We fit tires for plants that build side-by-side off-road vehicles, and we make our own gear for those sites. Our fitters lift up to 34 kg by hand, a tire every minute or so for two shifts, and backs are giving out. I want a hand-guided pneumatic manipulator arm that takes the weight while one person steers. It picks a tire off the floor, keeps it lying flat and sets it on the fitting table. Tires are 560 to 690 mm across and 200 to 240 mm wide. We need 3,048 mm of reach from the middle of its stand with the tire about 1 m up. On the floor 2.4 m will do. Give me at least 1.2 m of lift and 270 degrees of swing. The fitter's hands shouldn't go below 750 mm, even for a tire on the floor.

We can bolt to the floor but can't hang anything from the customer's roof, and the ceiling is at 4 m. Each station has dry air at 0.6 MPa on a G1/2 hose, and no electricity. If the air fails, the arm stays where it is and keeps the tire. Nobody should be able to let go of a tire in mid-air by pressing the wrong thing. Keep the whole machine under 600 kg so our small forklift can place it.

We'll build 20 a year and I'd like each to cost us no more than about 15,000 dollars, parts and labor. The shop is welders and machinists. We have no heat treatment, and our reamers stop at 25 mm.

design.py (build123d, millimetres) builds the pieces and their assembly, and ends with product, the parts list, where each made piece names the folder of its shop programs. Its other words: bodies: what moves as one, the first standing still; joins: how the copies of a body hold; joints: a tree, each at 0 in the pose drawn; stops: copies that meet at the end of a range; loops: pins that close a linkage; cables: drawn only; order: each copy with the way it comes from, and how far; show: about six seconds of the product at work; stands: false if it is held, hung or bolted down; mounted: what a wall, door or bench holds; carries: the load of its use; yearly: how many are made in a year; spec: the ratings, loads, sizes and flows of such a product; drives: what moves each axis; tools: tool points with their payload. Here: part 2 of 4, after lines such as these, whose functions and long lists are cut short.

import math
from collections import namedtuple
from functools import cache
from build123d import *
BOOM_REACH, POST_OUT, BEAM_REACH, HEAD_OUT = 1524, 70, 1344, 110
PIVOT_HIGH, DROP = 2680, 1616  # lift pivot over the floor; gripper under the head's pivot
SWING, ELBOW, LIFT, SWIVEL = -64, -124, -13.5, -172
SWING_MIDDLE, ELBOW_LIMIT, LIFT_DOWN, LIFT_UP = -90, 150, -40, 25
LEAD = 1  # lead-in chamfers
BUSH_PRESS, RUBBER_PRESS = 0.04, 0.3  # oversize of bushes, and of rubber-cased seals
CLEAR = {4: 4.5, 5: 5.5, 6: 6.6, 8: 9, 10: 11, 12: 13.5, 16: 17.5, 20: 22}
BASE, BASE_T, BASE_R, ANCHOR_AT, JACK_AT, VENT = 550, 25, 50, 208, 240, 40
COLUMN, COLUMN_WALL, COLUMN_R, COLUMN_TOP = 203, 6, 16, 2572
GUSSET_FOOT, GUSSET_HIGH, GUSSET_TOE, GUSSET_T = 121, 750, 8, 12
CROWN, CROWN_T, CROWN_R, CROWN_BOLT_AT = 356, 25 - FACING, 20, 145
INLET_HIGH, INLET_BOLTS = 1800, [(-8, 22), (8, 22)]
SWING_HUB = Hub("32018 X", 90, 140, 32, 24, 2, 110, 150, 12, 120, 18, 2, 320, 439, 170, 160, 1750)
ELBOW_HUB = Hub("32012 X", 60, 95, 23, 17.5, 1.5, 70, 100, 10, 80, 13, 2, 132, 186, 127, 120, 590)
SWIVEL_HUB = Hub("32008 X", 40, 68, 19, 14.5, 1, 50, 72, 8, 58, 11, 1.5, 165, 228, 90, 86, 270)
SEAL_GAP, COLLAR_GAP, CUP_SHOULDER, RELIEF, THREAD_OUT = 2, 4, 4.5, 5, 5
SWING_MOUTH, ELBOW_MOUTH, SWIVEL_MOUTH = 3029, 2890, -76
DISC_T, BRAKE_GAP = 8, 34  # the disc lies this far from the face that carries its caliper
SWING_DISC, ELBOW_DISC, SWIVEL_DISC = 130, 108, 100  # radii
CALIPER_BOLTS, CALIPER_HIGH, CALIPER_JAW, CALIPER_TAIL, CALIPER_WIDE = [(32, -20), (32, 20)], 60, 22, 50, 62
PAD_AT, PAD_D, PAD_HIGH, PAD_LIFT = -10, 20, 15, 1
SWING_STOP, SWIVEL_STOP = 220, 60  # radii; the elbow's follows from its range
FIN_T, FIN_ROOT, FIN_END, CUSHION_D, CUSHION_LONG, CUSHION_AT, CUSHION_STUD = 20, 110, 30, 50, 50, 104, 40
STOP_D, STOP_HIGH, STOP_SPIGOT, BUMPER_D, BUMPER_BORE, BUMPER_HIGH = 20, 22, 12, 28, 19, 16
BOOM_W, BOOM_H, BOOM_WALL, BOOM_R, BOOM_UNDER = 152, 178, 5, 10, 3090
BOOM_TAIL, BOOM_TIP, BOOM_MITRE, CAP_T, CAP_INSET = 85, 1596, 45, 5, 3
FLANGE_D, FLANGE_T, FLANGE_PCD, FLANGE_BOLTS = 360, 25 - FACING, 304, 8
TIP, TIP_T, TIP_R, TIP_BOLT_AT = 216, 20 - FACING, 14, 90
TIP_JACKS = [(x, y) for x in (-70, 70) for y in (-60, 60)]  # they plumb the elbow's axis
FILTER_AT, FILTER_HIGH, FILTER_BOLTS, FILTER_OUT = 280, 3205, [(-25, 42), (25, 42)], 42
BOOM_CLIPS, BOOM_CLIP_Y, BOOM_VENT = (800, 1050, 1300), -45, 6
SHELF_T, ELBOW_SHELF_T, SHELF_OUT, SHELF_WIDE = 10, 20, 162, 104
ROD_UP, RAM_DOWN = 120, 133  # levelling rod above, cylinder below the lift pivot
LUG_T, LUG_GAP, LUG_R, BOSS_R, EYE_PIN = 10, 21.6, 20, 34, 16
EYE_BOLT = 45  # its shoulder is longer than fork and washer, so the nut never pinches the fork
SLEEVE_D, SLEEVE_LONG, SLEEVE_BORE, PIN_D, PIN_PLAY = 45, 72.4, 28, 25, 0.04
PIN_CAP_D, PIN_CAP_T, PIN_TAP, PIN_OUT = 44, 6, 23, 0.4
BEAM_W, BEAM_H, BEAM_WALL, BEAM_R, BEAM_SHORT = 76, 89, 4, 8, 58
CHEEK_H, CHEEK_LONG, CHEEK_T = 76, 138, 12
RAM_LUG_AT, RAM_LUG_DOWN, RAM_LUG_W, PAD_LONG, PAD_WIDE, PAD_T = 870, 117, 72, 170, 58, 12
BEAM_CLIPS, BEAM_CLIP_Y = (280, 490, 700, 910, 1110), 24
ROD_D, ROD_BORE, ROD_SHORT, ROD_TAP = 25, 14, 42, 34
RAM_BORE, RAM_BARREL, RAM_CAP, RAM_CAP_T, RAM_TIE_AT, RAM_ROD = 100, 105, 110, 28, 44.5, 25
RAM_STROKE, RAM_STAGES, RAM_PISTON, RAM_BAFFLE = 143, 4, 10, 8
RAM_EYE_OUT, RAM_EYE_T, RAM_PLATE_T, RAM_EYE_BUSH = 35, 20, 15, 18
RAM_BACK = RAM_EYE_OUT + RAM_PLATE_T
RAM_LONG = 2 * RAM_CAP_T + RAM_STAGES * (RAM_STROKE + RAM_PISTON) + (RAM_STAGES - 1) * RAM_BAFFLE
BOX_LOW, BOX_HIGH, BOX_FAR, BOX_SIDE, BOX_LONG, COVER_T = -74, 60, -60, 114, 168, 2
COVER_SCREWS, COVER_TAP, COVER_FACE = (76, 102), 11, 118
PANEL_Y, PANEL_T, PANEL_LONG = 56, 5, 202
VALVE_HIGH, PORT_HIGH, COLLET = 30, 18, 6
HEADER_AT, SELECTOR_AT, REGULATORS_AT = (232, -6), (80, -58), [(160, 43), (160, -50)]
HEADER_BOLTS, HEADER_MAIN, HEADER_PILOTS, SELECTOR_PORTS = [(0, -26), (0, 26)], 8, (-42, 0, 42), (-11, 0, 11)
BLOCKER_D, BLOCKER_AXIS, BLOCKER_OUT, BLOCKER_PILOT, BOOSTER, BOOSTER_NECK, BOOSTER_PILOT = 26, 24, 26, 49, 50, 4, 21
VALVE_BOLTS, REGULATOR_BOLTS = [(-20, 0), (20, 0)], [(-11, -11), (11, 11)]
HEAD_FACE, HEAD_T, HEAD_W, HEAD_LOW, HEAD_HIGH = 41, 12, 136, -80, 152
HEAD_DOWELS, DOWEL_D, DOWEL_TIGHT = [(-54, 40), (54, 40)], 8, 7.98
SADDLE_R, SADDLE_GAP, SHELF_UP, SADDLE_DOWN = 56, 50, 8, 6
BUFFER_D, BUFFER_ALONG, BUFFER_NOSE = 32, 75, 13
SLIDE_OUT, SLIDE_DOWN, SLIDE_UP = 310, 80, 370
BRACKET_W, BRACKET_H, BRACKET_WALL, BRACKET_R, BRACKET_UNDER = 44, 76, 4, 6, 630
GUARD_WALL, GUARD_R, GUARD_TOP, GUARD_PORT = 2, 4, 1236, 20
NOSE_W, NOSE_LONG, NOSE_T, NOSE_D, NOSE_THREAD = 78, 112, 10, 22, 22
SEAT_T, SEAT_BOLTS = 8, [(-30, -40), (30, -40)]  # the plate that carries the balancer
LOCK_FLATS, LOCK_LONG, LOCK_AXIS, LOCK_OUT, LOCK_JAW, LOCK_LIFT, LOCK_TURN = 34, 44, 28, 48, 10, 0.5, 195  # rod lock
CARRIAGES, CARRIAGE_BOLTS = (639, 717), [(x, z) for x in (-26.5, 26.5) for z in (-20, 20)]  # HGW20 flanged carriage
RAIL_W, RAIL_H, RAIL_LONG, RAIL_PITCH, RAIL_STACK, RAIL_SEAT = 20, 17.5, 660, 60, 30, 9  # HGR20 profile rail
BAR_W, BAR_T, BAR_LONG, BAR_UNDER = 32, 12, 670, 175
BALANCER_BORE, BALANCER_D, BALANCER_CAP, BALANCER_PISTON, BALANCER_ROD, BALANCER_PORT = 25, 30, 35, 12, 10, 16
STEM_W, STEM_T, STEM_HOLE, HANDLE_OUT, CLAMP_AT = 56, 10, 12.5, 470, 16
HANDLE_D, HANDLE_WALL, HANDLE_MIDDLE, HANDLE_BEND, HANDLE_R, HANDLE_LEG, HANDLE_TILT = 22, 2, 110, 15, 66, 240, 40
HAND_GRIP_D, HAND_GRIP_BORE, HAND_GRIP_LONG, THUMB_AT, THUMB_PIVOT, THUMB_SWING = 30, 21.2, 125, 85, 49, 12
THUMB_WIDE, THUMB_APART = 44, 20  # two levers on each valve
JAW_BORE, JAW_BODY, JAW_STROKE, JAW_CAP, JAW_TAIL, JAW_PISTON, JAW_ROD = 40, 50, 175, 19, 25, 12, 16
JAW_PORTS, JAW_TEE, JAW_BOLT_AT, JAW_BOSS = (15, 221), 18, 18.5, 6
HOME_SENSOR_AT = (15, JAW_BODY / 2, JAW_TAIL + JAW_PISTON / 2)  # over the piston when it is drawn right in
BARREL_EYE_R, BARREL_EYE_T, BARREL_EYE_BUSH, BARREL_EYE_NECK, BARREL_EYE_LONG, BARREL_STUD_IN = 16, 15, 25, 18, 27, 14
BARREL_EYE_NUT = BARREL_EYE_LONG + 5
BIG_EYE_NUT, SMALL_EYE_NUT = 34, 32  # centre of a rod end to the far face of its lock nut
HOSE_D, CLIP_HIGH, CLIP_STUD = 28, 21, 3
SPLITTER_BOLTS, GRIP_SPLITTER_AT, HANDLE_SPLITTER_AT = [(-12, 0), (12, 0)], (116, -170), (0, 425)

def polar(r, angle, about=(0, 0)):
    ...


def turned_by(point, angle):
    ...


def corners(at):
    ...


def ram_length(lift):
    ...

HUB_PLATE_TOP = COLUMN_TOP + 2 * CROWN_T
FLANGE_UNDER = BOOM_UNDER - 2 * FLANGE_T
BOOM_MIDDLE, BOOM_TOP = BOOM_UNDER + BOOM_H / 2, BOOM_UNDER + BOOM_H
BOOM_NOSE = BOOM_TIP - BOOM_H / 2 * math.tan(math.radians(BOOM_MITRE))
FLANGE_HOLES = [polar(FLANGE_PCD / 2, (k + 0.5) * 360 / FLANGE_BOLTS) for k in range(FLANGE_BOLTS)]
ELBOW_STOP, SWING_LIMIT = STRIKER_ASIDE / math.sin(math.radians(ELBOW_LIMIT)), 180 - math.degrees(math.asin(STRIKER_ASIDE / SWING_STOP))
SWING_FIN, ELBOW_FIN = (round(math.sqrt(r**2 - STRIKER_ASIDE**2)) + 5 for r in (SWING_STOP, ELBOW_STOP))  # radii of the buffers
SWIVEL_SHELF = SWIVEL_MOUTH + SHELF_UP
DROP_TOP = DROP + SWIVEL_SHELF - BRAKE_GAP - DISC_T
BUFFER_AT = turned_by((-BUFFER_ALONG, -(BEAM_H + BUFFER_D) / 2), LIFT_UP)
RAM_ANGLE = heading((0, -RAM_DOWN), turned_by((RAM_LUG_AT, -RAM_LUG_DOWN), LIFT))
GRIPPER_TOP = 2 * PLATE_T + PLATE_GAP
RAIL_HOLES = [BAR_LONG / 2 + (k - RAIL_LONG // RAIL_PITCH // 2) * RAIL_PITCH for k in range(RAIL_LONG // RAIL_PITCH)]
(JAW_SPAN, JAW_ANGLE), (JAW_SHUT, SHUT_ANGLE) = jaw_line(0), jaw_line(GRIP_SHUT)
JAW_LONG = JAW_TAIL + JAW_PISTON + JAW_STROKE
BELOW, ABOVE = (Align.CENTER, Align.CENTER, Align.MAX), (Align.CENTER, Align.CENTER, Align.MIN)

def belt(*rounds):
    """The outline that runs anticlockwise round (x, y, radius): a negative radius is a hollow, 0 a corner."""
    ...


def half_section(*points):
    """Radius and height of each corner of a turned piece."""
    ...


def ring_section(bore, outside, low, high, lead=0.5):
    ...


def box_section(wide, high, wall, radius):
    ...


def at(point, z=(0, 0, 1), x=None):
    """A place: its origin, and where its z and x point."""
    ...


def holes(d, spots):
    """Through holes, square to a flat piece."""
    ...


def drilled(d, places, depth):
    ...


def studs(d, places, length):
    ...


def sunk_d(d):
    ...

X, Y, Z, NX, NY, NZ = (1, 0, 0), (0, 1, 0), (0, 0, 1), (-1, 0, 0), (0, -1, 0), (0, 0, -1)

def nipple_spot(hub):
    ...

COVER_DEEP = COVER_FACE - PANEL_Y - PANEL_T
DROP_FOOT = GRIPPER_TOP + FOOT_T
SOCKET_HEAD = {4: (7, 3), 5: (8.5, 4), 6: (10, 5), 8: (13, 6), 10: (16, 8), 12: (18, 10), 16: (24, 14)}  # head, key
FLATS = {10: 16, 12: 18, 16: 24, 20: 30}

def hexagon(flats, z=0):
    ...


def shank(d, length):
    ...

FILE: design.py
@cache
def make_socket_screw(d, length):
    head, key = SOCKET_HEAD[d]
    with BuildPart() as screw:
        revolve(half_section(*shank(d, length), (d / 2, 0), (head / 2, 0), (head / 2, 0.9 * d), (0.45 * head, d), (0, d)), Axis.Z)
        extrude(hexagon(key, d), -0.55 * d, mode=Mode.SUBTRACT)
    return screw.part


@cache
def make_sunk_screw(d, length):
    with BuildPart() as screw:
        revolve(half_section(*shank(d, length), (d / 2, (d - sunk_d(d)) / 2), (sunk_d(d) / 2, 0), (0, 0)), Axis.Z)
        extrude(hexagon(SOCKET_HEAD[d][1] - 1), -0.44 * d, mode=Mode.SUBTRACT)
    return screw.part


@cache
def make_button_screw(d, length):
    with BuildPart() as screw:
        revolve(half_section(*shank(d, length), (d / 2, 0), (0.95 * d, 0), (0.95 * d, 0.08 * d), (0.86 * d, 0.22 * d), (0.38 * d, 0.55 * d), (0, 0.55 * d)),
                Axis.Z)
        extrude(hexagon(0.6 * d, 0.55 * d), -0.33 * d, mode=Mode.SUBTRACT)
    return screw.part


@cache
def make_hex_bolt(d, length):
    with BuildPart() as bolt:
        revolve(half_section(*shank(d, length), (d / 2, 0), (0, 0)), Axis.Z)
        extrude(hexagon(FLATS[d]), 0.625 * d)
    return bolt.part


@cache
def make_set_screw(d, length):
    with BuildPart() as screw:
        revolve(half_section(*shank(d, length), (d / 2, 0), (0, 0)), Axis.Z)
        extrude(hexagon(d / 2), -0.8 * d, mode=Mode.SUBTRACT)
    return screw.part


@cache
def make_shoulder_screw(d, long, thread, tail):
    """ISO 7379."""
    head, high, r = {8: (13, 5.5), 16: (24, 11)}[d] + ((d - PIN_PLAY) / 2,)
    with BuildPart() as screw:
        revolve(half_section(*shank(thread, long + tail), (thread / 2, -long), (r, -long), (r, 0), (head / 2, 0), (head / 2, high - 0.6),
                             (head / 2 - 0.6, high), (0, high)), Axis.Z)
        extrude(hexagon(d / 2, high), -0.55 * high, mode=Mode.SUBTRACT)
    return screw.part


@cache
def make_nut(d, high, insert=0):
    with BuildPart() as nut:
        extrude(hexagon(FLATS[d]), high)
        if insert:
            with Locations((0, 0, high)):
                Cone(0.47 * FLATS[d], 0.4 * FLATS[d], insert, align=ABOVE)
        holes(d, [(0, 0)])
    return nut.part


@cache
def make_washer(bore, outside, thick):
    with BuildPart() as washer:
        Cylinder(outside / 2, thick, align=ABOVE)
        holes(bore, [(0, 0)])
    return washer.part


@cache
def make_dowel(d, length):
    with BuildPart() as dowel:
        Cylinder(d / 2, length, align=ABOVE)
        chamfer(edges().filter_by(GeomType.CIRCLE), d / 10)
    return dowel.part


def raceway(hub):
    wide = hub.outer / 2 - 2
    return wide, wide - hub.cup * math.tan(math.radians(15))


@cache
def make_cone(hub):
    """Inner ring with its rollers and cage, its back face on z = 0."""
    (wide, narrow), r = raceway(hub), hub.d / 2
    with BuildPart() as cone:
        revolve(half_section((r + hub.corner, 0), (hub.land / 2 + 1, 0), (wide - 0.05, hub.width - hub.cup), (narrow - 0.05, hub.width), (r, hub.width),
                             (r, hub.corner)), Axis.Z)
    return cone.part


@cache
def make_cup(hub):
    (wide, narrow), r = raceway(hub), hub.outer / 2
    with BuildPart() as cup:
        revolve(half_section((wide, hub.width - hub.cup), (r, hub.width - hub.cup), (r, hub.width - LEAD), (r - LEAD, hub.width), (narrow, hub.width)), Axis.Z)
    return cup.part


@cache
def make_seal(hub):
    lip, r, w = hub.land / 2, (hub.seal_d + RUBBER_PRESS) / 2, hub.seal_w
    with BuildPart() as seal:
        revolve(half_section((lip + 1, 0), (r, 0), (r, w), (r - 2, w), (r - 2, 2), (lip + 3, 2), (lip + 3, w - 1), (lip, w - 1), (lip, w - 3)), Axis.Z)
    return seal.part


@cache
def make_lock_nut(hub):
    with BuildPart() as nut:
        revolve(ring_section(hub.d, hub.nut_d, 0, hub.nut_h, LEAD), Axis.Z)
        with PolarLocations(hub.nut_d / 2, 4):
            Box(6, 7, hub.nut_h, align=ABOVE, mode=Mode.SUBTRACT)
    return nut.part


@cache
def make_grease_nipple():
    with BuildPart() as nipple:
        revolve(half_section(*shank(6, 5.5), (3, 0), (3, 3), (2.2, 6), (3.2, 7.5), (3.2, 8.5), (1.8, 10.5), (0, 10.5)), Axis.Z)
        extrude(hexagon(7), 3)
    return nipple.part


@cache
def make_end_cover():
    with BuildPart() as cover:
        Cylinder((SWIVEL_HUB.seal_d + RUBBER_PRESS) / 2, 9, align=BELOW)
        drilled(SWIVEL_HUB.seal_d - 6, [at((0, 0, -9), NZ)], 6)
    return cover.part


@cache
def make_bush(bore, outside, long, flange=0, thick=0):
    """Its flange, if it has one, stands on z = 0."""
    with BuildPart() as bush:
        Cylinder((outside + BUSH_PRESS) / 2, long, align=BELOW)
        if flange:
            Cylinder(flange / 2, thick, align=ABOVE)
        holes(bore, [(0, 0)])
    return bush.part


BALL = {12: 22.2, 16: 28.6}  # a rod end's ball, by its bore


@cache
def make_rod_end(d, wide, head, long):
    """Male rod end, ISO 12240-4 series K: the bore along z, the shank along x."""
    with BuildPart() as end:
        Cylinder(head / 2, wide)
        chamfer(edges().filter_by(GeomType.CIRCLE), LEAD)
        with BuildSketch(Plane.YZ.offset(head / 2 - 4)):
            Circle(d / 2)
        extrude(amount=long - head / 2 + 4)
        Sphere(BALL[d] / 2 + 0.03, mode=Mode.SUBTRACT)
    return end.part


@cache
def make_rod_ball(d, wide):
    with BuildPart() as ball:
        Sphere(BALL[d] / 2)
        Cylinder(d, wide, mode=Mode.INTERSECT)
        holes(d, [(0, 0)])
    return ball.part


@cache
def make_bumper():
    with BuildPart() as bumper:
        revolve(ring_section(BUMPER_BORE, BUMPER_D, STOP_HIGH - BUMPER_HIGH, STOP_HIGH), Axis.Z)
    return bumper.part


@cache
def make_end_buffer():
    with BuildPart() as buffer:
        Cylinder(CUSHION_D / 2, CUSHION_LONG, align=ABOVE)
        fillet(edges().sort_by(Axis.Z)[-1], 4)
        drilled(10, [at((0, 0, 0), NZ)], 12)
    return buffer.part


@cache
def make_buffer():
    with BuildPart() as buffer:
        revolve(ring_section(10.2, BUFFER_D, -LUG_GAP / 2, LUG_GAP / 2, LEAD), Axis.Z)
    return buffer.part


@cache
def make_tube_plug():
    with BuildPart() as plug:
        with BuildSketch():
            RectangleRounded(BRACKET_W, BRACKET_W, GUARD_R)
        extrude(amount=4)
        skirt = BRACKET_W - 2 * GUARD_WALL + BUSH_PRESS
        extrude(box_section(skirt, skirt, 1.5, GUARD_R - GUARD_WALL), -12)
    return plug.part


@cache
def make_hose_clip():
    """A saddle with its stud and strap; the hose runs along x."""
    with BuildPart() as clip:
        with BuildSketch(Plane.YZ):
            with Locations((0, CLIP_HIGH)):
                Circle(HOSE_D / 2 + 2.5)
            Rectangle(12, CLIP_HIGH, align=(Align.CENTER, Align.MIN))
            with Locations((0, CLIP_HIGH)):
                Circle(HOSE_D / 2 + 1, mode=Mode.SUBTRACT)
        extrude(amount=5, both=True)
        Cylinder(CLIP_STUD / 2, 6, align=BELOW)
    return clip.part


# ================================================================ bought pieces: brakes, cylinders, slide
@cache
def make_caliper():
    """It stands on z = 0; the disc's rim is at x = 0. Springs close both pads, which centre themselves on the disc; air opens them."""
    slot = DISC_T + 2 * PAD_LIFT + 2
    low, high = BRAKE_GAP + (DISC_T - slot) / 2, BRAKE_GAP + (DISC_T + slot) / 2
    with BuildPart() as caliper:
        with BuildSketch():
            with Locations(((CALIPER_TAIL - CALIPER_JAW) / 2, 0)):
                RectangleRounded(CALIPER_TAIL + CALIPER_JAW, CALIPER_WIDE, 12)
        extrude(amount=CALIPER_HIGH)
        with Locations((PAD_AT, 0, high)):
            Cylinder(CALIPER_WIDE / 2 - 1, 24, align=ABOVE)  # spring and air chamber
        fillet(faces().sort_by(Axis.Z)[-1].edges(), 5)
        with Locations((4, 0, low), (4, 0, -slot / 2)):
            Box(CALIPER_TAIL, CALIPER_WIDE, slot, align=(Align.MAX, Align.CENTER, Align.MIN), mode=Mode.SUBTRACT)
        drilled(PAD_D + 0.1, [at((PAD_AT, 0, high), NZ), at((PAD_AT, 0, low))], PAD_HIGH - 1)
        holes(CLEAR[8], CALIPER_BOLTS)
        studs(12, [at((CALIPER_TAIL, 0, BRAKE_GAP), X)], COLLET)
    return caliper.part


@cache
def make_brake_pad():
    with BuildPart() as pad:
        Cylinder(PAD_D / 2, PAD_HIGH, align=ABOVE)
    return pad.part


RAM_CELLS = [RAM_CAP_T + k * (RAM_STROKE + RAM_PISTON + RAM_BAFFLE) for k in range(RAM_STAGES)]
SENSE_PORT, RAM_PORT, INLET_PORT = 13.16, 16.66, 20.95  # G1/4, G3/8, G1/2


@cache
def make_lift_caps():
    """Both end caps with their tie rods; the rear face is on z = 0."""
    with BuildPart() as caps:
        with BuildSketch(Plane.XY, Plane.XY.offset(RAM_LONG - RAM_CAP_T)):
            RectangleRounded(RAM_CAP, RAM_CAP, 8)
        extrude(amount=RAM_CAP_T)
        studs(9, [Pos(*p, RAM_CAP_T) for p in corners(RAM_TIE_AT)], RAM_LONG - 2 * RAM_CAP_T)
        studs(16, [Pos(*p, RAM_LONG) for p in corners(RAM_TIE_AT)], 6)
        studs(40, [Pos(0, 0, RAM_LONG)], 6)
        drilled(RAM_ROD + 0.1, [at((0, 0, RAM_LONG + 6))], RAM_CAP_T + 6)
        drilled(10, [at((*p, 0), NZ) for p in corners(RAM_TIE_AT)], 20)
        drilled(RAM_PORT, [at((RAM_CAP / 2, 0, RAM_CAP_T / 2), X)], 14)
        drilled(12, [at((RAM_CAP / 2, 0, RAM_CAP_T / 2), X)], RAM_CAP / 2)
        drilled(12, [at((0, 0, RAM_CAP_T))], RAM_CAP_T / 2 + 6)
        drilled(SENSE_PORT, [at((-RAM_CAP / 2, 0, RAM_CAP_T / 2), NX)], 12)
        drilled(4, [at((-RAM_CAP / 2, 0, RAM_CAP_T / 2), NX)], RAM_CAP / 2)
    return caps.part


@cache
def make_lift_barrel():
    """Four tubes and three baffle rings, which the tie rods clamp between the caps; drawn as one"""
    with BuildPart() as barrel:
        studs(RAM_BARREL, [Pos(0, 0, RAM_CAP_T)], RAM_LONG - 2 * RAM_CAP_T)
        drilled(RAM_BORE, [at((0, 0, z), NZ) for z in RAM_CELLS], RAM_STROKE + RAM_PISTON)
        holes(RAM_ROD + 0.1, [(0, 0)])
        drilled(4, [at((0, -RAM_BARREL / 2, z + RAM_STROKE + RAM_PISTON - 3), NY) for z in RAM_CELLS], 4)  # breathers
        for z in (cell - back for cell in RAM_CELLS[1:] for back in (0, RAM_BAFFLE)):  # seams
            revolve(half_section((RAM_BARREL / 2 - 0.5, z), (RAM_BARREL / 2 + 0.5, z - 1), (RAM_BARREL / 2 + 0.5, z + 1)), Axis.Z, mode=Mode.SUBTRACT)
    return barrel.part


RAM_TIP = ram_length(LIFT_DOWN) - BIG_EYE_NUT - RAM_BACK


@cache
def make_lift_piston():
    """Drawn in; the hollow rod feeds every stage. Its lengths screw together; drawn as one"""
    with BuildPart() as piston:
        studs(RAM_ROD, [Pos(0, 0, RAM_CAP_T)], RAM_TIP - RAM_CAP_T)
        studs(RAM_BORE - 0.1, [Pos(0, 0, z) for z in RAM_CELLS], RAM_PISTON)
        drilled(10, [at((0, 0, RAM_CAP_T), NZ)], RAM_CELLS[-1] - RAM_CAP_T)
        drilled(6, [at((RAM_ROD / 2, 0, z - 3), X) for z in RAM_CELLS[1:]], RAM_ROD)
        drilled(16, [at((0, 0, RAM_TIP))], 38)
    return piston.part


@cache
def make_grip_barrel():
    """An extruded profile with its rear wall on z = 0 and its port toward +y."""
    with BuildPart() as barrel:
        with BuildSketch():
            RectangleRounded(JAW_BODY, JAW_BODY, 7)
            with Locations(*(Rot(0, 0, a) * Pos(JAW_BODY / 2, y) for a in (0, 180, 270) for y in (-13, 13))):
                Rectangle(4, 2, mode=Mode.SUBTRACT)
            with Locations(*(Rot(0, 0, a) * Pos(JAW_BODY / 2, 0) for a in (0, 180, 270))):
                Rectangle(2, 26, mode=Mode.SUBTRACT)  # the flats lie back between the corner lobes
        extrude(amount=JAW_LONG)
        drilled(JAW_BORE, [at((0, 0, JAW_LONG))], JAW_LONG - JAW_TAIL)
        drilled(10, [at((0, 0, 0), NZ)], BARREL_STUD_IN + 2)
        drilled(5, [at((*p, JAW_LONG)) for p in corners(JAW_BOLT_AT)], 14)
        drilled(4, [at((0, JAW_BODY / 2, sum(JAW_PORTS) / 2), Y), at(HOME_SENSOR_AT, Y)], 4.5)
        drilled(10, [at((0, JAW_BODY / 2, JAW_PORTS[0]), Y)], 7)
        drilled(4, [at((0, JAW_BODY / 2 - 7, JAW_PORTS[0]), Y)], 6)
        drilled(4, [at((0, JAW_BODY / 2 - 11, JAW_TAIL))], JAW_TAIL - JAW_PORTS[0])
    return barrel.part


@cache
def make_grip_cap():
    with BuildPart() as cap:
        with BuildSketch(Plane.XY.offset(JAW_LONG)):
            RectangleRounded(JAW_BODY, JAW_BODY, 6)
        extrude(amount=JAW_CAP)
        with Locations((0, 0, JAW_LONG + JAW_CAP)):
            Cone(17, 12, JAW_BOSS, align=ABOVE)
        for d, deep in ((9, 6), (CLEAR[5], JAW_CAP)):
            drilled(d, [at((*p, JAW_LONG + JAW_CAP)) for p in corners(JAW_BOLT_AT)], deep)
        drilled(JAW_ROD + 0.1, [at((0, 0, JAW_LONG + JAW_CAP + JAW_BOSS))], JAW_CAP + JAW_BOSS)
        drilled(10, [at((0, JAW_BODY / 2, JAW_PORTS[1]), Y)], 10)
        drilled(4, [at((0, JAW_BODY / 2 - 8, JAW_LONG), NZ)], JAW_CAP / 2)
    return cap.part


JAW_TIP = JAW_SHUT - BARREL_EYE_NUT - SMALL_EYE_NUT


@cache
def make_grip_piston():
    """Drawn in."""
    with BuildPart() as piston:
        studs(JAW_BORE - 0.1, [Pos(0, 0, JAW_TAIL)], JAW_PISTON)
        studs(JAW_ROD, [Pos(0, 0, JAW_TAIL)], JAW_TIP - JAW_TAIL)
        drilled(12, [at((0, 0, JAW_TIP))], 25)
    return piston.part


BALANCER_LONG = 2 * BALANCER_CAP + BALANCER_PISTON + SLIDE_DOWN + SLIDE_UP
BALANCER_TIP = BAR_UNDER - STEM_T - 8 - (BRACKET_UNDER - NOSE_T)


@cache
def make_balancer_barrel():
    """ISO 6432, bore 25: it stands on z = 0 with its nose down."""
    with BuildPart() as barrel:
        Cylinder(BALANCER_D / 2, BALANCER_LONG, align=ABOVE)
        Cylinder(NOSE_D / 2, NOSE_THREAD, align=BELOW)
        drilled(BALANCER_BORE, [at((0, 0, BALANCER_CAP), NZ)], BALANCER_LONG - 2 * BALANCER_CAP)
        drilled(BALANCER_ROD + 0.1, [at((0, 0, BALANCER_CAP))], BALANCER_CAP + NOSE_THREAD)
        drilled(10, [at((-BALANCER_D / 2, 0, NOSE_T + BALANCER_PORT), NX)], 8)
        drilled(3, [at((-9, 0, BALANCER_CAP))], 8)
        drilled(4, [at((0, 0, BALANCER_LONG))], BALANCER_CAP)  # breather
    return barrel.part


@cache
def make_balancer_piston():
    under = BALANCER_CAP + SLIDE_DOWN
    with BuildPart() as piston:
        studs(BALANCER_BORE - 0.1, [Pos(0, 0, under)], BALANCER_PISTON)
        studs(BALANCER_ROD, [Pos(0, 0, BALANCER_TIP)], under - BALANCER_TIP)
    return piston.part


@cache
def make_rod_lock():
    """It screws onto the balancer's nose, under z = 0. The cartridge along x holds the spring that shuts the jaw and the piston that opens it."""
    with BuildPart() as lock:
        extrude(hexagon(LOCK_FLATS), -LOCK_LONG)
        studs(24, [at((0, 0, -LOCK_AXIS), X)], LOCK_OUT)
        studs(11, [at((LOCK_OUT - 8, 0, -LOCK_AXIS), Y)], 12 + COLLET)
        drilled(NOSE_D, [at((0, 0, 0))], NOSE_THREAD - SEAT_T + 1)
        holes(BALANCER_ROD + 0.1, [(0, 0)])
        drilled(LOCK_JAW + 0.1, [at((0, 0, -LOCK_AXIS), NX)], BALANCER_ROD / 2 + LOCK_LIFT + LOCK_JAW)
    return lock.part


@cache
def make_lock_jaw():
    with BuildPart() as jaw:
        Cylinder(LOCK_JAW / 2, LOCK_JAW, align=ABOVE)
    return jaw.part


def rail_section(play=0):
    with BuildSketch() as sketch:
        Rectangle(RAIL_W + 2 * play, RAIL_H + play, align=(Align.CENTER, Align.MAX))
        with Locations((-RAIL_W / 2 - 1, -9), (RAIL_W / 2 + 1, -9)):
            Circle(3.5 - play, mode=Mode.SUBTRACT)
    return sketch.sketch


@cache
def make_rail():
    """Along z, its back on y = 0."""
    spots = [at((0, -RAIL_H, z), NY) for z in RAIL_HOLES]
    with BuildPart() as rail:
        extrude(Pos(0, 0, (BAR_LONG - RAIL_LONG) / 2) * rail_section(), RAIL_LONG)
        drilled(6, spots, RAIL_H)
        drilled(9.5, spots, RAIL_H - RAIL_SEAT)
    return rail.part


@cache
def make_carriage():
    with BuildPart() as carriage:
        with Locations((0, -RAIL_STACK, 0)):
            Box(63, 10, 50.5, align=(Align.CENTER, Align.MIN, Align.CENTER))
        with Locations((0, 0.5 - RAIL_STACK, 0)):
            Box(43, RAIL_STACK - 5, 77.5, align=(Align.CENTER, Align.MIN, Align.CENTER))
        extrude(rail_section(0.04), 40, both=True, mode=Mode.SUBTRACT)
        drilled(CLEAR[5], [at((x, 10 - RAIL_STACK, z), Y) for x, z in CARRIAGE_BOLTS], 10)
    return carriage.part


@cache
def make_hand_grip():
    with BuildPart() as grip:
        revolve(half_section((HAND_GRIP_BORE / 2, -HAND_GRIP_LONG), (HAND_GRIP_D / 2 + 3, -HAND_GRIP_LONG), (HAND_GRIP_D / 2 + 3, 4 - HAND_GRIP_LONG),
                             (HAND_GRIP_D / 2, 8 - HAND_GRIP_LONG), (HAND_GRIP_D / 2, 1), (HAND_GRIP_D / 2 - 3, 4), (0, 4), (0, 0), (HAND_GRIP_BORE / 2, 0)),
                Axis.Z)
    return grip.part


# ================================================================ bought pieces: air valves
@cache
def make_thumb_valve():
    """The handlebar runs along z; the body lies toward +x, with the gland for its tubes toward -z."""
    with BuildPart() as valve:
        Cylinder(17, 20)
        with Locations((28, 0, 0)):
            Box(30, THUMB_WIDE, 50)
        with Locations(*((THUMB_PIVOT - 1, y, 12) for y in (-THUMB_APART, 0, THUMB_APART))):
            Box(12, THUMB_WIDE - 2 * THUMB_APART, 12)
        studs(4, [at((THUMB_PIVOT, -THUMB_APART, 12), Y)], 2 * THUMB_APART)
        studs(14, [at((28, 0, -25), NZ)], COLLET)
        holes(HANDLE_D, [(0, 0)])
    return valve.part


@cache
def make_thumb_lever():
    """A rocker: its heel lies on the valve until the thumb presses its toe."""
    with BuildPart() as lever:
        extrude(belt((0, 0, 6), (*turned_by((-4, 52), -THUMB_SWING), 2)), 7.5, both=True)
        extrude(belt((0, 0, 6), (-4, -18, 2)), 7.5, both=True)
        holes(4.1, [(0, 0)])
    return lever.part


def valve_body(long, wide, bolts):
    with BuildSketch() as sketch:
        RectangleRounded(long, wide, 2)
        with Locations(*bolts):
            Circle(CLEAR[4] / 2, mode=Mode.SUBTRACT)
    return sketch.sketch


@cache
def make_booster():
    """Its outlet screws into the blocking valve at the origin; it is drawn open along x."""
    middle = BOOSTER_NECK + BOOSTER / 2
    with BuildPart() as valve:
        with BuildSketch(Plane.XY.offset(-VALVE_HIGH / 2)):
            with Locations((middle, 0)):
                RectangleRounded(BOOSTER, BOOSTER, 2)
        extrude(amount=VALVE_HIGH)
        studs(46, [Pos(middle, 0, VALVE_HIGH / 2)], 12)  # diaphragm
        studs(8, [at((middle, 0, BOOSTER_PILOT), Y)], 23 + COLLET)
        studs(22, [at((0, 0, 0), X)], BOOSTER_NECK + BOOSTER + COLLET)
        studs(RAM_PORT, [at((0, 0, 0), NX)], 9)
        drilled(10, [at((-9, 0, 0), NX)], 2 * BOOSTER)
    return valve.part


@cache
def make_blocker():
    """A banjo valve for the lift cylinder's port, drawn open. Its needle meters the air both ways."""
    high = BLOCKER_AXIS + BLOCKER_D / 2
    with BuildPart() as valve:
        Cylinder(RAM_PORT / 2, 9, align=BELOW)
        Cylinder(BLOCKER_D / 2, high, align=ABOVE)
        extrude(hexagon(21, high), 7)
        studs(24, [at((0, 0, BLOCKER_AXIS), X)], BLOCKER_OUT)
        studs(8, [at((0, 0, high))], BLOCKER_PILOT + 4 - high)
        studs(7, [at((0, 0, BLOCKER_PILOT), NY)], 11)
        studs(10, [at((0, 0, BLOCKER_AXIS), NY)], 24)  # needle
        drilled(RAM_PORT, [at((BLOCKER_OUT, 0, BLOCKER_AXIS), X)], 10)
        drilled(9, [at((0, 0, -9), NZ)], BLOCKER_AXIS + 15)
        drilled(10, [at((BLOCKER_OUT, 0, BLOCKER_AXIS), X)], BLOCKER_OUT)
    return valve.part


INTERLOCK_PORTS = [(18, y, 18) for y in (-9, 0, 9)]


@cache
def make_interlock():
    """A banjo valve that feels the pressure in the lift cylinder itself. Along y: the signal in and out, and a choked tap for the bleed valve."""
    with BuildPart() as valve:
        Cylinder(SENSE_PORT / 2, 9, align=BELOW)
        extrude(hexagon(19), 6)
        with Locations((0, 0, 6)):
            Box(24, 28, 24, align=ABOVE)
        studs(12, [Pos(0, 0, 30)], 10)  # setting screw
        studs(8, [at(p, NX) for p in INTERLOCK_PORTS], COLLET)
    return valve.part


@cache
def make_regulator():
    with BuildPart() as valve:
        extrude(valve_body(30, 30, REGULATOR_BOLTS), VALVE_HIGH)
        studs(22, [Pos(0, 0, VALVE_HIGH)], 20)  # locking knob
        studs(9, [at((15, 0, PORT_HIGH), X), at((-15, 0, PORT_HIGH), NX)], COLLET)
    return valve.part


HOME_PORTS = [(x, 0, 12 + COLLET) for x in (-9, 0, 9)]


@cache
def make_home_sensor():
    with BuildPart() as sensor:
        Box(30, 10, 12, align=ABOVE)
        Cylinder(2, 4, align=BELOW)
        studs(7, [at(p, NZ) for p in HOME_PORTS], COLLET)
    return sensor.part


def mouth(side, along=0):
    """Where a tube enters a small valve: at an end, on a flank or on top."""
    if side == Z:
        return along, 0, VALVE_HIGH + COLLET
    return along + side[0] * (28 + COLLET), side[1] * (11 + COLLET), PORT_HIGH


def small_valve(*ports):
    with BuildPart() as valve:
        extrude(valve_body(56, 22, VALVE_BOLTS), VALVE_HIGH)
        studs(10, [at(mouth(side, along), side) * Pos(0, 0, -COLLET) for side, along in ports], COLLET)
    return valve.part


@cache
def make_grip_valve():
    return small_valve((X, 0), (NX, 0), (NY, -8), (Y, -8), (Y, 8))


@cache
def make_shuttle_valve():
    return small_valve((NY, -8), (NY, 8), (Y, -8), (Y, 8))


@cache
def make_selector():
    return small_valve(*((Z, along) for along in SELECTOR_PORTS))


@cache
def make_toggle_valve():
    with BuildPart() as valve:
        add(small_valve((Y, -8), (Y, 8)))
        studs(14, [Pos(0, 0, VALVE_HIGH)], 8)
        studs(6, [Pos(0, 0, VALVE_HIGH + 5) * Rot(0, 20, 0)], 26)  # detented lever
    return valve.part


@cache
def make_stop_valve():
    with BuildPart() as valve:
        add(small_valve((Y, -8), (Y, 8)))
        studs(18, [Pos(0, 0, VALVE_HIGH)], 10)
        studs(30, [Pos(0, 0, VALVE_HIGH + 10)], 8)  # mushroom button
        fillet(edges().sort_by(Axis.Z)[-1], 5)
    return valve.part


@cache
def make_bleed_valve():
    with BuildPart() as valve:
        add(small_valve((Y, 8)))
        studs(26, [Pos(0, 0, VALVE_HIGH)], 10)  # gauge
        studs(14, [at((0, -11, PORT_HIGH), NY)], 6)  # shrouded button
        drilled(10, [at((0, -17, PORT_HIGH), NY)], 2)
    return valve.part


HEADER_LONG, HEADER_AXIS, HEADER_ELBOW = 116, 16, 29


@cache
def make_header():
    with BuildPart() as header:
        extrude(valve_body(32, HEADER_LONG, HEADER_BOLTS), VALVE_HIGH)
        studs(18, [at((-16, HEADER_MAIN, PORT_HIGH), NX)], COLLET)
        studs(8, [Pos(0, y, VALVE_HIGH) for y in HEADER_PILOTS], 3)
        studs(HOSE_D + 1, [at((0, -HEADER_LONG / 2, HEADER_AXIS), NY)], 14)
        studs(HOSE_D + 1, [at((0, HEADER_LONG / 2, HEADER_AXIS), Y)], HEADER_ELBOW + 16)
        studs(HOSE_D, [at((0, HEADER_LONG / 2 + HEADER_ELBOW, HEADER_AXIS), NX)], 24)
    return header.part

@cache
def make_splitter():
    with BuildPart() as block:
        extrude(valve_body(36, 32, SPLITTER_BOLTS), VALVE_HIGH)
        studs(HOSE_D, [at((0, 16, 16), Y)], COLLET)
        studs(15, [at((18 * side, y, 16), (side, 0, 0)) for side in (-1, 1) for y in (-8, 8)], COLLET)  # spare ones are plugged
    return block.part


@cache
def make_twin_tee():
    """It sits on a grip cylinder and parts a twin tube to both ports."""
    with BuildPart() as tee:
        Box(70, 12, JAW_TEE + 6, align=ABOVE)
        Cylinder(2, 4, align=BELOW)
        studs(13, [at((35, 0, JAW_TEE), X), at((-35, 0, JAW_TEE), NX)], 22)
        studs(16, [at((0, 6, JAW_TEE - 3), Y)], COLLET)
    return tee.part


@cache
def make_port_valve(thread, body, high):
    """A banjo valve that screws into a cylinder's port; the tube leaves along x, the pilot on top."""
    with BuildPart() as valve:
        Cylinder(thread / 2, 0.6 * thread - 1, align=BELOW)
        Cylinder(body / 2, high, align=ABOVE)
        extrude(hexagon(0.8 * body, high), 7)
        studs(0.75 * body, [at((0, 0, high - body / 2), X)], body)
        studs(8, [at((0, 0, high + 7))], 9)
        studs(7, [at((0, 0, high + 12), X)], 11)
        drilled(thread / 2, [at((0, 0, 1 - 0.6 * thread), NZ)], high - body / 2 + 0.85 * thread - 1)
        drilled(thread / 2, [at((body, 0, high - body / 2), X)], body)
    return valve.part


@cache
def make_fitting():
    with BuildPart() as fitting:
        Cylinder(5, 6, align=BELOW)
        Cylinder(6.5, 20, align=ABOVE)
        extrude(hexagon(14, 12), 5)
        drilled(3, [at((0, 0, 20))], 26)
    return fitting.part


@cache
def make_filter():
    """Its bracket lies on z = 0, with y up; air passes along x."""
    with BuildPart() as unit:
        with Locations((0, 16, 0)):
            Box(64, 76, 3, align=ABOVE)
        with Locations((0, 0, 3)):
            Box(64, 54, 2 * FILTER_OUT - 12, align=ABOVE)
        holes(CLEAR[5], FILTER_BOLTS)
        studs(36, [at((0, 27, FILTER_OUT), Y)], 60)  # knob
        studs(52, [at((0, -27, FILTER_OUT), NY)], 110)  # bowl
        studs(16, [at((0, -137, FILTER_OUT), NY)], 20)  # drain
        studs(40, [Pos(0, 0, 2 * FILTER_OUT - 9)], 12)  # gauge
        studs(30, [at((32, 0, FILTER_OUT), X), at((-32, 0, FILTER_OUT), NX)], 18)
    return unit.part


@cache
def make_inlet():
    """An angle valve on z = 0, drawn open: shop air enters along x, G1/2, and leaves toward -y."""
    with BuildPart() as inlet:
        with Locations((0, 10, 0)):
            Box(30, 40, 4, align=ABOVE)
        holes(CLEAR[6], INLET_BOLTS)
        Box(30, 12, 36, align=ABOVE)
        studs(30, [at((-15, 0, 28), X)], 42)
        studs(22, [at((0, 0, 28), NY)], 36)
        studs(12, [Pos(0, 0, 40)], 10)
        with Locations((38, 0, 50)):
            Box(90, 14, 4, align=ABOVE)  # lockable lever
        drilled(INLET_PORT, [at((27, 0, 28), X)], 15)
        drilled(13, [at((27, 0, 28), X), at((0, -36, 28), NY)], 35)
    return inlet.part


# ================================================================ where each link lies
FLOOR = Location()
BOOM = Rot(0, 0, SWING)
TIP_END = BOOM * Pos(BOOM_REACH, 0, 0)
POST = TIP_END * Rot(0, 0, ELBOW)
SHOULDER = POST * Pos(POST_OUT, 0, PIVOT_HIGH)
BEAM = SHOULDER * Rot(0, -LIFT, 0)
ROD = SHOULDER * Pos(0, 0, ROD_UP) * Rot(0, -LIFT, 0)
RAM = SHOULDER * Pos(0, 0, -RAM_DOWN) * Rot(0, -RAM_ANGLE, 0)
HEAD = BEAM * Pos(BEAM_REACH, 0, 0) * Rot(0, LIFT, 0)
SPINDLE = HEAD * Pos(HEAD_OUT, 0, 0)
TOOL = SPINDLE * Pos(0, 0, -DROP) * Rot(0, 0, SWIVEL)

places, bodies, joins, joints, loops, stops, drives = {}, {"pedestal": []}, [], [], [], [], []


def point(frame, p=(0, 0, 0)):
    return [round(v, 4) for v in (frame * Pos(*p)).position]


def way(frame, d=Z):
    return [round(v, 6) for v in ((frame * Pos(*d)).position - frame.position).normalized()]


def fit(piece, body, *spots):
    """Places copies of a piece on a body, and gives their names."""
    first = len(places.setdefault(piece, [])) + 1
    places[piece] += spots
    names = [f"{piece}-{first + k}" for k in range(len(spots))]
    bodies.setdefault(body, []).extend(names)
    return names


def join(kind, first, *others):
    joins.extend([a, b, kind] for a in first for group in others for b in group)


def put(copies, frame=None, side=Z, travel=150):
    """A step of assembly: from that side of the frame, or the first piece on the bench."""
    copies = [f"@{copies}"] if isinstance(copies, str) else copies
    return {"put": copies} if frame is None else {"put": copies, "from": way(frame, side), "travel": travel}


def fasten(piece, body, *spots, travel=100):
    """Screws or nuts that go in together, each down its own axis."""
    return put(fit(piece, body, *spots), spots[0], Z, travel)


def bring(copies, frame, *moves):
    """A step whose way has a corner; the moves lead outward from its place."""
    return {**put(copies), "path": [[round(a - b, 3) for a, b in zip(point(frame, move), point(frame))] for move in moves]}


def from_under(piece, body, face, spots, clear):
    """Screws or nuts under a flange: each comes in from the side, then up."""
    return [bring(fit(piece, body, face * Pos(*p)), face, (0, 0, clear), (3 * p[0], 3 * p[1], 0)) for p in spots]


def group(name, *steps):
    return {"group": name, "steps": list(steps)}


def joint(name, kind, on, moves, frame, axis=Z, **more):
    joints.append({"name": name, "type": kind, "on": on, "moves": moves, "at": point(frame), "axis": way(frame, axis), **more})


def loop(a, b, frame, axis=Z):
    loops.append({"between": [a, b], "at": point(frame), "axis": way(frame, axis)})


def stop(name, value, a, b):
    stops.append({"joint": name, "at": value, "between": [a, b]})


def lug_pair(piece, body, frame):
    return fit(piece, body, *(frame * at((0, y, 0), NY, X) for y in (LUG_GAP / 2 + LUG_T, -LUG_GAP / 2)))


def bearing_set(name, hub, frame, tube, outside, spindle, inside, spindle_group, travel):
    """Fills a housing: a bearing and the seal at the mouth, the spindle, the other bearing and the lock nut."""
    spots = frame * Pos(0, 0, hub.seal_w + SEAL_GAP), frame * at((0, 0, hub.far + hub.width), NZ)
    cups, cones = fit(f"{name} cup", outside, *spots), fit(f"{name} cone", inside, *spots)
    seal = fit(f"{name} seal", outside, frame)
    join("press", tube, cups, seal)
    join("press", spindle, cones[:1])
    return [fasten("Grease nipple", outside, frame * nipple_spot(hub)), put([cups[0], cones[0]], frame, NZ), put(seal, frame, NZ),
            put(spindle_group, frame, NZ, travel), put([cups[1], cones[1]], frame, Z, 200),
            fasten(f"{name} lock nut", inside, frame * Pos(0, 0, hub.far + hub.width), travel=200)]


def brake(name, body, frame, disc):
    """A caliper on the face z = 0 of frame, at the disc's rim."""
    caliper, pads = fit("Caliper", body, frame), []
    for side, which in ((1, ""), (-1, "inner ")):
        face = frame * at((PAD_AT, 0, BRAKE_GAP + DISC_T / 2 + side * (DISC_T / 2 + PAD_LIFT)), (0, 0, side))
        pads += fit("Brake pad", f"{name} {which}pad", face)
        joint(f"{name} {which}brake", "slide", body, f"{name} {which}pad", face, NZ, range=[0, PAD_LIFT], holds_by="load")
        stop(f"{name} {which}brake", 0, pads[-1], caliper[0])
        stop(f"{name} {which}brake", PAD_LIFT, pads[-1], disc[0])
    return [put(caliper + pads, frame, X), fasten("Screw M8x70", body, *(frame * Pos(*p, CALIPER_HIGH) for p in CALIPER_BOLTS))]


def end_buffers(piece, body, housing, face, reach):
    """A fin along x of the face that the stop post stands on, with a buffer on each end of a stud. Gives the steps, and the buffers toward -y and +y."""
    fin = fit(piece, body, face * at((0, FIN_T / 2, CUSHION_AT), NY, X))
    seats = [face * at((reach, side * FIN_T / 2, CUSHION_AT), (0, side, 0)) for side in (-1, 1)]
    buffers = fit("End buffer", body, *seats)
    join("weld", housing, fin)
    return [put(fin, face, X), fasten("Buffer stud", body, seats[0] * Pos(0, 0, (CUSHION_STUD - FIN_T) / 2)),
            *(put([b], seat, Z, 40) for b, seat in zip(buffers, seats))], buffers


def stop_sleeves(body, pins, *spots):
    """Urethane sleeves, stretched over the disc's stop pins after painting."""
    sleeves = fit("Bumper", body, *spots)
    joins.extend([pin, sleeve, "press"] for pin, sleeve in zip(pins, sleeves))
    return sleeves


def fork_pin(frame, sleeve, body, out):
    """A pin locked in the beam's cheeks by set screws and kept by two caps; it turns in two bushes in the sleeve."""
    ends = [frame * at((0, side * SLEEVE_LONG / 2, 0), (0, side, 0)) for side in (-1, 1)]
    bushes = fit("Pivot bush", body, *ends)
    join("press", sleeve, bushes)
    pinned = [fasten("Pivot pin", "beam", frame * at((0, 0, 0), Y), travel=150)]
    for side in (-1, 1):
        cap = frame * at((0, side * (BEAM_W / 2 + CHEEK_T + PIN_OUT), 0), (0, side, 0))
        cheek = frame * Rot(0, -LIFT, 0) * at((0, side * BEAM_W / 2, 0), (0, side, 0), out)
        pinned += [fasten("Pin cap", "beam", cap), fasten("Sunk screw M8x25", "beam", cap * Pos(0, 0, PIN_CAP_T)),
                   fasten("Set screw M6x25", "beam", cheek * at((0, (PIN_D - PIN_PLAY) / 2 + 25, CHEEK_T / 2), Y), travel=40)]
    return [put([b], e) for b, e in zip(bushes, ends)], pinned


def eye_bolt(frame, body):
    """The nut draws its washer against the end of the shoulder."""
    face = frame * at((0, LUG_GAP / 2 + LUG_T, 0), Y)
    end = face * at((0, 0, 3 - EYE_BOLT), NZ)
    return [fasten("Washer M16", body, face), fasten("Eye bolt", body, face * Pos(0, 0, 3)), fasten("Washer M12", body, end),
            fasten("Lock nut M12", body, end * Pos(0, 0, 2.5))]


def rod_end(d, body, ball_body, frame):
    return put(fit(f"Rod end M{d}", body, frame) + fit(f"Rod ball {d}", ball_body, frame), frame, NX)


def valve(piece, body, frame, bolts):
    return [fasten(piece, body, frame), fasten("Screw M4x35", body, *(frame * Pos(*p, VALVE_HIGH) for p in bolts))]


# ---------------------------------------------------------------- pedestal
# Welds are MIG fillets. Seats, threads and the flanges of swing and elbow are machined after welding; then each weldment is painted.
# Screws without a lock nut go in with medium threadlocker. Each swing hub is preloaded on the bench and changed as a unit.
base = fit("Base plate", "pedestal", FLOOR)
column = fit("Column", "pedestal", Pos(0, 0, BASE_T))
DIAGONALS = [Rot(0, 0, a) * Pos((COLUMN / 2 - COLUMN_R) * math.sqrt(2) + COLUMN_R, 0, BASE_T) for a in range(45, 360, 90)]
gussets = fit("Gusset", "pedestal", *(d * at((0, GUSSET_T / 2, 0), NY, X) for d in DIAGONALS))
top_plate = fit("Top plate", "pedestal", Pos(0, 0, COLUMN_TOP))
join("weld", column, base, gussets, top_plate)
join("weld", base, gussets)
INLET = at((0, COLUMN / 2, INLET_HIGH), Y, X)
order = [put(base), put(column, FLOOR), *(put([g], d, X) for g, d in zip(gussets, DIAGONALS)), put(top_plate, FLOOR),
         fasten("Levelling screw", "pedestal", *(Pos(*polar(JACK_AT, a), BASE_T) for a in range(0, 360, 90))),
         fasten("Washer M20", "pedestal", *(Pos(*p, BASE_T) for p in corners(ANCHOR_AT))),
         fasten("Anchor bolt", "pedestal", *(Pos(*p, BASE_T + 3) for p in corners(ANCHOR_AT)), travel=160),
         fasten("Air inlet", "pedestal", INLET), fasten("Screw M6x12", "pedestal", *(INLET * Pos(*p, 4) for p in INLET_BOLTS))]

# ---------------------------------------------------------------- swing hub
SWING_AXIS = at((0, 0, SWING_MOUTH), NZ)
SWING_FACE = BOOM * at((0, 0, FLANGE_UNDER), NZ, NX)
riser = fit("Riser", "pedestal", SWING_AXIS)
hub_plate = fit("Hub plate", "pedestal", Pos(0, 0, COLUMN_TOP + CROWN_T))
DISC_FACE = Rot(0, 0, SWING_MIDDLE) * Pos(0, 0, FLANGE_UNDER - BRAKE_GAP)
swing_disc = fit("Swing disc", "pedestal", DISC_FACE * Pos(0, 0, -DISC_T))
swing_spindle = fit("Swing spindle", "boom", SWING_AXIS)
spindle_flange = fit("Spindle flange", "boom", BOOM * Pos(0, 0, FLANGE_UNDER))
swing_post = fit("Stop post", "boom", SWING_FACE * Pos(-SWING_STOP, 0, 0))
swing_fin, swing_buffers = end_buffers("Swing fin", "pedestal", riser, Rot(0, 0, SWING_MIDDLE) * at((0, 0, FLANGE_UNDER), NZ, NX), SWING_FIN)
join("weld", riser, hub_plate, swing_disc)
join("weld", spindle_flange, swing_spindle, swing_post)
order += [group("swing spindle", put(swing_spindle), put(spindle_flange, FLOOR), put(swing_post, SWING_FACE)),
          group("swing hub", put(riser), put(hub_plate, FLOOR, NZ), put(swing_disc, FLOOR), *swing_fin,
                *bearing_set("Swing", SWING_HUB, SWING_AXIS, riser, "pedestal", swing_spindle, "boom", "swing spindle", 450)),
          put("swing hub", FLOOR), fasten("Bolt M20x45", "pedestal", *(Pos(*p, HUB_PLATE_TOP) for p in corners(CROWN_BOLT_AT)))]
SWING_ENDS = [SWING_MIDDLE - SWING + side * SWING_LIMIT for side in (-1, 1)]
joint("swing", "hinge", "pedestal", "boom", Pos(0, 0, SWING_MOUTH), range=SWING_ENDS)
for end, buffer in zip(SWING_ENDS, swing_buffers):
    stop("swing", end, swing_post[0], buffer)

# ---------------------------------------------------------------- boom
NOSE = BOOM * Pos(BOOM_NOSE, 0, BOOM_MIDDLE) * Rot(0, -BOOM_MITRE, 0) * at((0, 0, 0), X)
FILTER = BOOM * at((FILTER_AT, -BOOM_W / 2, FILTER_HIGH), NY, X)
boom_tube = fit("Boom tube", "boom", BOOM * at((0, 0, BOOM_MIDDLE), X))
boom_flange = fit("Boom flange", "boom", BOOM * Pos(0, 0, BOOM_UNDER - FLANGE_T))
tip_plate = fit("Tip plate", "boom", TIP_END * Pos(0, 0, BOOM_UNDER - TIP_T))
tail_cap, nose_cap = fit("Tail cap", "boom", BOOM * at((-BOOM_TAIL, 0, BOOM_MIDDLE), NX)), fit("Nose cap", "boom", NOSE)
join("weld", boom_tube, boom_flange, tip_plate, tail_cap, nose_cap)
order += [group("boom", put(boom_tube), put(tail_cap, BOOM, NX), put(nose_cap, NOSE), put(boom_flange, BOOM, NZ), put(tip_plate, BOOM, NZ),
                fasten("Hose clip", "boom", *(BOOM * Pos(x, BOOM_CLIP_Y, BOOM_TOP) for x in BOOM_CLIPS)),
                fasten("Filter regulator", "boom", FILTER), fasten("Button screw M5x10", "boom", *(FILTER * Pos(*p, 3) for p in FILTER_BOLTS))),
          put("boom", FLOOR), *from_under("Screw M16x45", "boom", SWING_FACE, FLANGE_HOLES, 50),
          *brake("swing", "boom", SWING_FACE * Pos(SWING_DISC, 0, 0), swing_disc)]

# ---------------------------------------------------------------- elbow
ELBOW_AXIS = POST * Pos(0, 0, ELBOW_MOUTH)
ELBOW_FACE = POST * at((0, 0, ELBOW_MOUTH - BRAKE_GAP), Z, NX)
elbow_housing = fit("Elbow housing", "boom", ELBOW_AXIS)
elbow_flange = fit("Elbow flange", "boom", TIP_END * Pos(0, 0, BOOM_UNDER - 2 * TIP_T))
elbow_disc = fit("Elbow disc", "boom", TIP_END * Pos(0, 0, ELBOW_MOUTH))
ELBOW_SEAT = TIP_END * at((0, 0, BOOM_UNDER - 2 * TIP_T), NZ)
elbow_fin, elbow_buffers = end_buffers("Elbow fin", "boom", elbow_housing, TIP_END * at((0, 0, ELBOW_MOUTH - BRAKE_GAP), Z, Y), ELBOW_FIN)
post = fit("Elbow post", "post", ELBOW_AXIS)
elbow_shelf = fit("Elbow shelf", "post", POST * Pos(0, 0, ELBOW_MOUTH - BRAKE_GAP - ELBOW_SHELF_T))
post_lugs = lug_pair("Post lug", "post", SHOULDER)
post_sleeve = fit("Pivot sleeve", "post", SHOULDER * at((0, 0, 0), Y))
shelf_pin = fit("Stop post", "post", ELBOW_FACE * Pos(0, ELBOW_STOP, 0))
join("weld", elbow_housing, elbow_flange, elbow_disc)
join("weld", post, elbow_shelf, post_lugs)
join("weld", post_sleeve, post_lugs)
join("weld", elbow_shelf, shelf_pin)
post_bushes, post_pinned = fork_pin(SHOULDER, post_sleeve, "post", X)
order += [group("post", put(post), put(elbow_shelf, FLOOR, Z, 250), put(post_lugs, POST, X), put(post_sleeve, POST, Y), put(shelf_pin, FLOOR), *post_bushes),
          group("elbow", put(elbow_housing), put(elbow_flange, FLOOR), put(elbow_disc, FLOOR, NZ), *elbow_fin,
                fasten("Levelling screw", "boom", *(ELBOW_SEAT * Pos(*p, 25 - TIP_T) for p in TIP_JACKS), travel=40),
                *from_under("Thin nut M12", "boom", ELBOW_SEAT, TIP_JACKS, 15),
                *bearing_set("Elbow", ELBOW_HUB, ELBOW_AXIS, elbow_housing, "boom", post, "post", "post", 250)),
          put("elbow", FLOOR, NZ), *from_under("Screw M12x35", "boom", ELBOW_SEAT, corners(TIP_BOLT_AT), 60),
          *brake("elbow", "post", ELBOW_FACE * Pos(ELBOW_DISC, 0, 0), elbow_disc)]
joint("elbow", "hinge", "boom", "post", ELBOW_AXIS, range=[-ELBOW_LIMIT - ELBOW, ELBOW_LIMIT - ELBOW])
for side, buffer in zip((1, -1), elbow_buffers):
    stop("elbow", side * ELBOW_LIMIT - ELBOW, buffer, shelf_pin[0])

# ---------------------------------------------------------------- lift beam and head
RAM_PIN = BEAM * Pos(RAM_LUG_AT, 0, -RAM_LUG_DOWN)
beam_tube = fit("Beam tube", "beam", BEAM * at((0, 0, 0), X))
cheeks = [fit("Cheek", "beam", *(BEAM * at((x, side * BEAM_W / 2, 0), (0, side, 0), out) for x, out in ((0, X), (BEAM_REACH, NX)))) for side in (-1, 1)]
beam_pad = fit("Beam pad", "beam", BEAM * at((RAM_LUG_AT + RAM_LUG_W / 6, 0, -BEAM_H / 2), NZ))
beam_lugs = lug_pair("Beam lug", "beam", RAM_PIN)
join("weld", beam_tube, *cheeks, beam_pad)
join("weld", beam_pad, beam_lugs)
head_face = fit("Head plate", "head", HEAD * at((HEAD_FACE, 0, 0), X))
head_lugs = lug_pair("Head lug", "head", HEAD)
head_sleeve = fit("Pivot sleeve", "head", HEAD * at((0, 0, 0), Y))
dowels = fit("Dowel", "head", *(HEAD * at((HEAD_FACE + 2, y, z), X) for y, z in HEAD_DOWELS))
BUFFER = HEAD * Pos(BUFFER_AT[0], 0, BUFFER_AT[1])
buffer = fit("Lift buffer", "head", BUFFER * at((0, 0, 0), Y))
join("weld", head_lugs, head_face, head_sleeve)
join("press", head_face, dowels)
head_bushes, head_pinned = fork_pin(HEAD, head_sleeve, "head", NX)
order += [group("beam", put(beam_tube), put(cheeks[0], BEAM, NY), put(cheeks[1], BEAM, Y), put(beam_pad, BEAM, NZ), put(beam_lugs, BEAM, NZ),
                fasten("Hose clip", "beam", *(BEAM * Pos(x, BEAM_CLIP_Y, BEAM_H / 2) for x in BEAM_CLIPS))),
          put("beam", BEAM, X), *post_pinned,
          group("head", put(head_face), put(head_lugs, HEAD, NX), put(head_sleeve, HEAD, Y), *head_bushes, put(dowels, HEAD, X), put(buffer, HEAD, NX),
                fasten("Screw M10x55", "head", BUFFER * at((0, LUG_GAP / 2 + LUG_T, 0), Y)),
                fasten("Lock nut M10", "head", BUFFER * at((0, -LUG_GAP / 2 - LUG_T, 0), NY))),
          put("head", BEAM, X), *head_pinned]
joint("lift", "hinge", "post", "beam", SHOULDER, NY, range=[LIFT_DOWN - LIFT, LIFT_UP - LIFT])
joint("head pivot", "hinge", "beam", "head", HEAD, NY)
stop("lift", LIFT_UP - LIFT, beam_tube[0], buffer[0])  # the piston ends its stroke once the buffer has given 1 mm

# ---------------------------------------------------------------- levelling rod
ROD_TOP = ROD * Pos(BEAM_REACH, 0, 0)
rod_steps = [put(fit("Levelling rod", "rod", ROD * at((ROD_SHORT, 0, 0), X)))]
for eye, inward, fork in ((ROD, 1, "post"), (ROD_TOP, -1, "head")):
    rod_steps += [fasten("Thin nut M16", "rod", eye * at((inward * ROD_SHORT, 0, 0), (-inward, 0, 0))),
                  rod_end(16, "rod", fork, eye * at((0, 0, 0), Y, (inward, 0, 0)))]
order += [group("rod", *rod_steps), bring("rod", SHOULDER, (12, 0, 47), (0, 300, 0)), *eye_bolt(ROD, "post"), *eye_bolt(ROD_TOP, "head")]
joint("rod pivot", "hinge", "post", "rod", ROD, NY)
loop("rod", "head", ROD_TOP, NY)

# ---------------------------------------------------------------- lift cylinder and its valves
RAM_AXIS = RAM * at((RAM_BACK, 0, 0), X)
RAM_EYE = RAM * Pos(ram_length(LIFT), 0, 0)
PANEL_FACE = PANEL_Y + PANEL_T
ram_plate = fit("Cylinder plate", "cylinder", RAM * at((RAM_EYE_OUT, 0, 0), X))
ram_eye = fit("Cylinder eye", "cylinder", RAM * at((0, RAM_EYE_T / 2, 0), NY, X))
panel = fit("Valve panel", "cylinder", RAM * at((0, PANEL_FACE, 0), NY, X))
ram_bush = fit("Eye bush", "cylinder", RAM * at((0, RAM_EYE_T / 2, 0), Y))
ram = fit("Lift cylinder caps", "cylinder", RAM_AXIS) + fit("Lift cylinder barrel", "cylinder", RAM_AXIS)
piston = fit("Lift piston", "piston", RAM_AXIS * Pos(0, 0, ram_length(LIFT) - ram_length(LIFT_DOWN)))
join("weld", ram_plate, ram_eye, panel)
join("press", ram_eye, ram_bush)


def on_panel(spot):
    return RAM * at((spot[0], PANEL_FACE, spot[1]), Y, X)


BLOCKER = RAM * at((RAM_BACK + RAM_CAP_T / 2, RAM_CAP / 2, 0), Y, X)
BOOSTER_OUT = BLOCKER * Pos(BLOCKER_OUT, 0, BLOCKER_AXIS)
INTERLOCK = RAM * at((RAM_BACK + RAM_CAP_T / 2, -RAM_CAP / 2, 0), NY, NZ)
order += [group("booster", put(fit("Blocking valve", "cylinder", BLOCKER)), put(fit("Volume booster", "cylinder", BOOSTER_OUT), RAM, X)),
          group("cylinder", put(ram_plate), put(ram_eye, RAM, NX), put(panel, RAM, X), put(ram_bush, RAM, Y), put(ram + piston, RAM, X, 250),
                fasten("Screw M10x30", "cylinder", *(RAM * at((RAM_EYE_OUT, *p), NX) for p in corners(RAM_TIE_AT))),
                fasten("Thin nut M16", "piston", RAM_EYE * at((-BIG_EYE_NUT, 0, 0), X)), rod_end(16, "piston", "beam", RAM_EYE * at((0, 0, 0), Y, NX)),
                put("booster", RAM, Y), fasten("Interlock valve", "cylinder", INTERLOCK),
                *valve("Selector valve", "cylinder", on_panel(SELECTOR_AT), VALVE_BOLTS), *valve("Air header", "cylinder", on_panel(HEADER_AT), HEADER_BOLTS),
                *(step for spot in REGULATORS_AT for step in valve("Regulator", "cylinder", on_panel(spot), REGULATOR_BOLTS)),
                put(fit("Valve cover", "cylinder", RAM * at((RAM_EYE_OUT, PANEL_FACE + COVER_DEEP, (BOX_LOW + BOX_HIGH) / 2), NY, X)), RAM, Y),
                *(fasten("Button screw M5x10", "cylinder", *(RAM * at((RAM_EYE_OUT + RAM_PLATE_T / 2, y, z), side) for y in COVER_SCREWS))
                  for z, side in ((BOX_HIGH + COVER_T, Z), (BOX_LOW - COVER_T, NZ)))),
          put("cylinder", RAM, NZ, 250), *eye_bolt(RAM, "post"), *eye_bolt(RAM_PIN, "beam")]
joint("cylinder pivot", "hinge", "post", "cylinder", RAM, NY)
joint("lift stroke", "slide", "cylinder", "piston", RAM_AXIS)
loop("piston", "beam", RAM_PIN, NY)
stop("lift", LIFT_DOWN - LIFT, piston[0], ram[0])
RAM_AREA = math.pi / 4 * (RAM_STAGES * RAM_BORE**2 - (RAM_STAGES - 1) * RAM_ROD**2)
LIFT_TORQUE = round(0.5 * RAM_AREA * RAM_DOWN / 1000)  # the up regulator gives 0.5 MPa and no more
drives.append({"joint": "lift", "by": [ram[0], piston[0]], "rated": LIFT_TORQUE, "peak": LIFT_TORQUE, "speed": 15})

# ---------------------------------------------------------------- swivel and drop tube
SWIVEL_AXIS = SPINDLE * Pos(0, 0, SWIVEL_MOUTH)
SWIVEL_FACE = SPINDLE * at((0, 0, SWIVEL_SHELF), NZ, X)
swivel_housing = fit("Swivel housing", "head", SWIVEL_AXIS)
swivel_plate = fit("Swivel plate", "head", HEAD * at((HEAD_FACE + HEAD_T, 0, 0), X))
swivel_shelf = fit("Swivel shelf", "head", SPINDLE * Pos(0, 0, SWIVEL_SHELF))
saddle = fit("Saddle", "head", SWIVEL_AXIS * Pos(0, 0, SWIVEL_HUB.length - SADDLE_DOWN - SHELF_T))
swivel_post = fit("Stop pin", "head", SWIVEL_FACE * Pos(SWIVEL_STOP, 0, 0))
end_cover = fit("End cover", "head", SWIVEL_AXIS * Pos(0, 0, SWIVEL_HUB.length))
swivel_spindle = fit("Swivel spindle", "tool", SWIVEL_AXIS)
swivel_disc = fit("Swivel disc", "tool", TOOL * Pos(0, 0, DROP_TOP))
swivel_pin = fit("Stop pin", "tool", TOOL * Pos(0, -SWIVEL_STOP, DROP_TOP + DISC_T))
swivel_bumper = stop_sleeves("tool", swivel_pin, TOOL * Pos(0, -SWIVEL_STOP, DROP_TOP + DISC_T))
drop_tube = fit("Drop tube", "tool", TOOL * Pos(0, 0, DROP_FOOT))
gripper_flange = fit("Gripper flange", "tool", TOOL * Pos(0, 0, GRIPPER_TOP))
SLIDE = TOOL * Pos(0, SLIDE_OUT, BRACKET_UNDER)
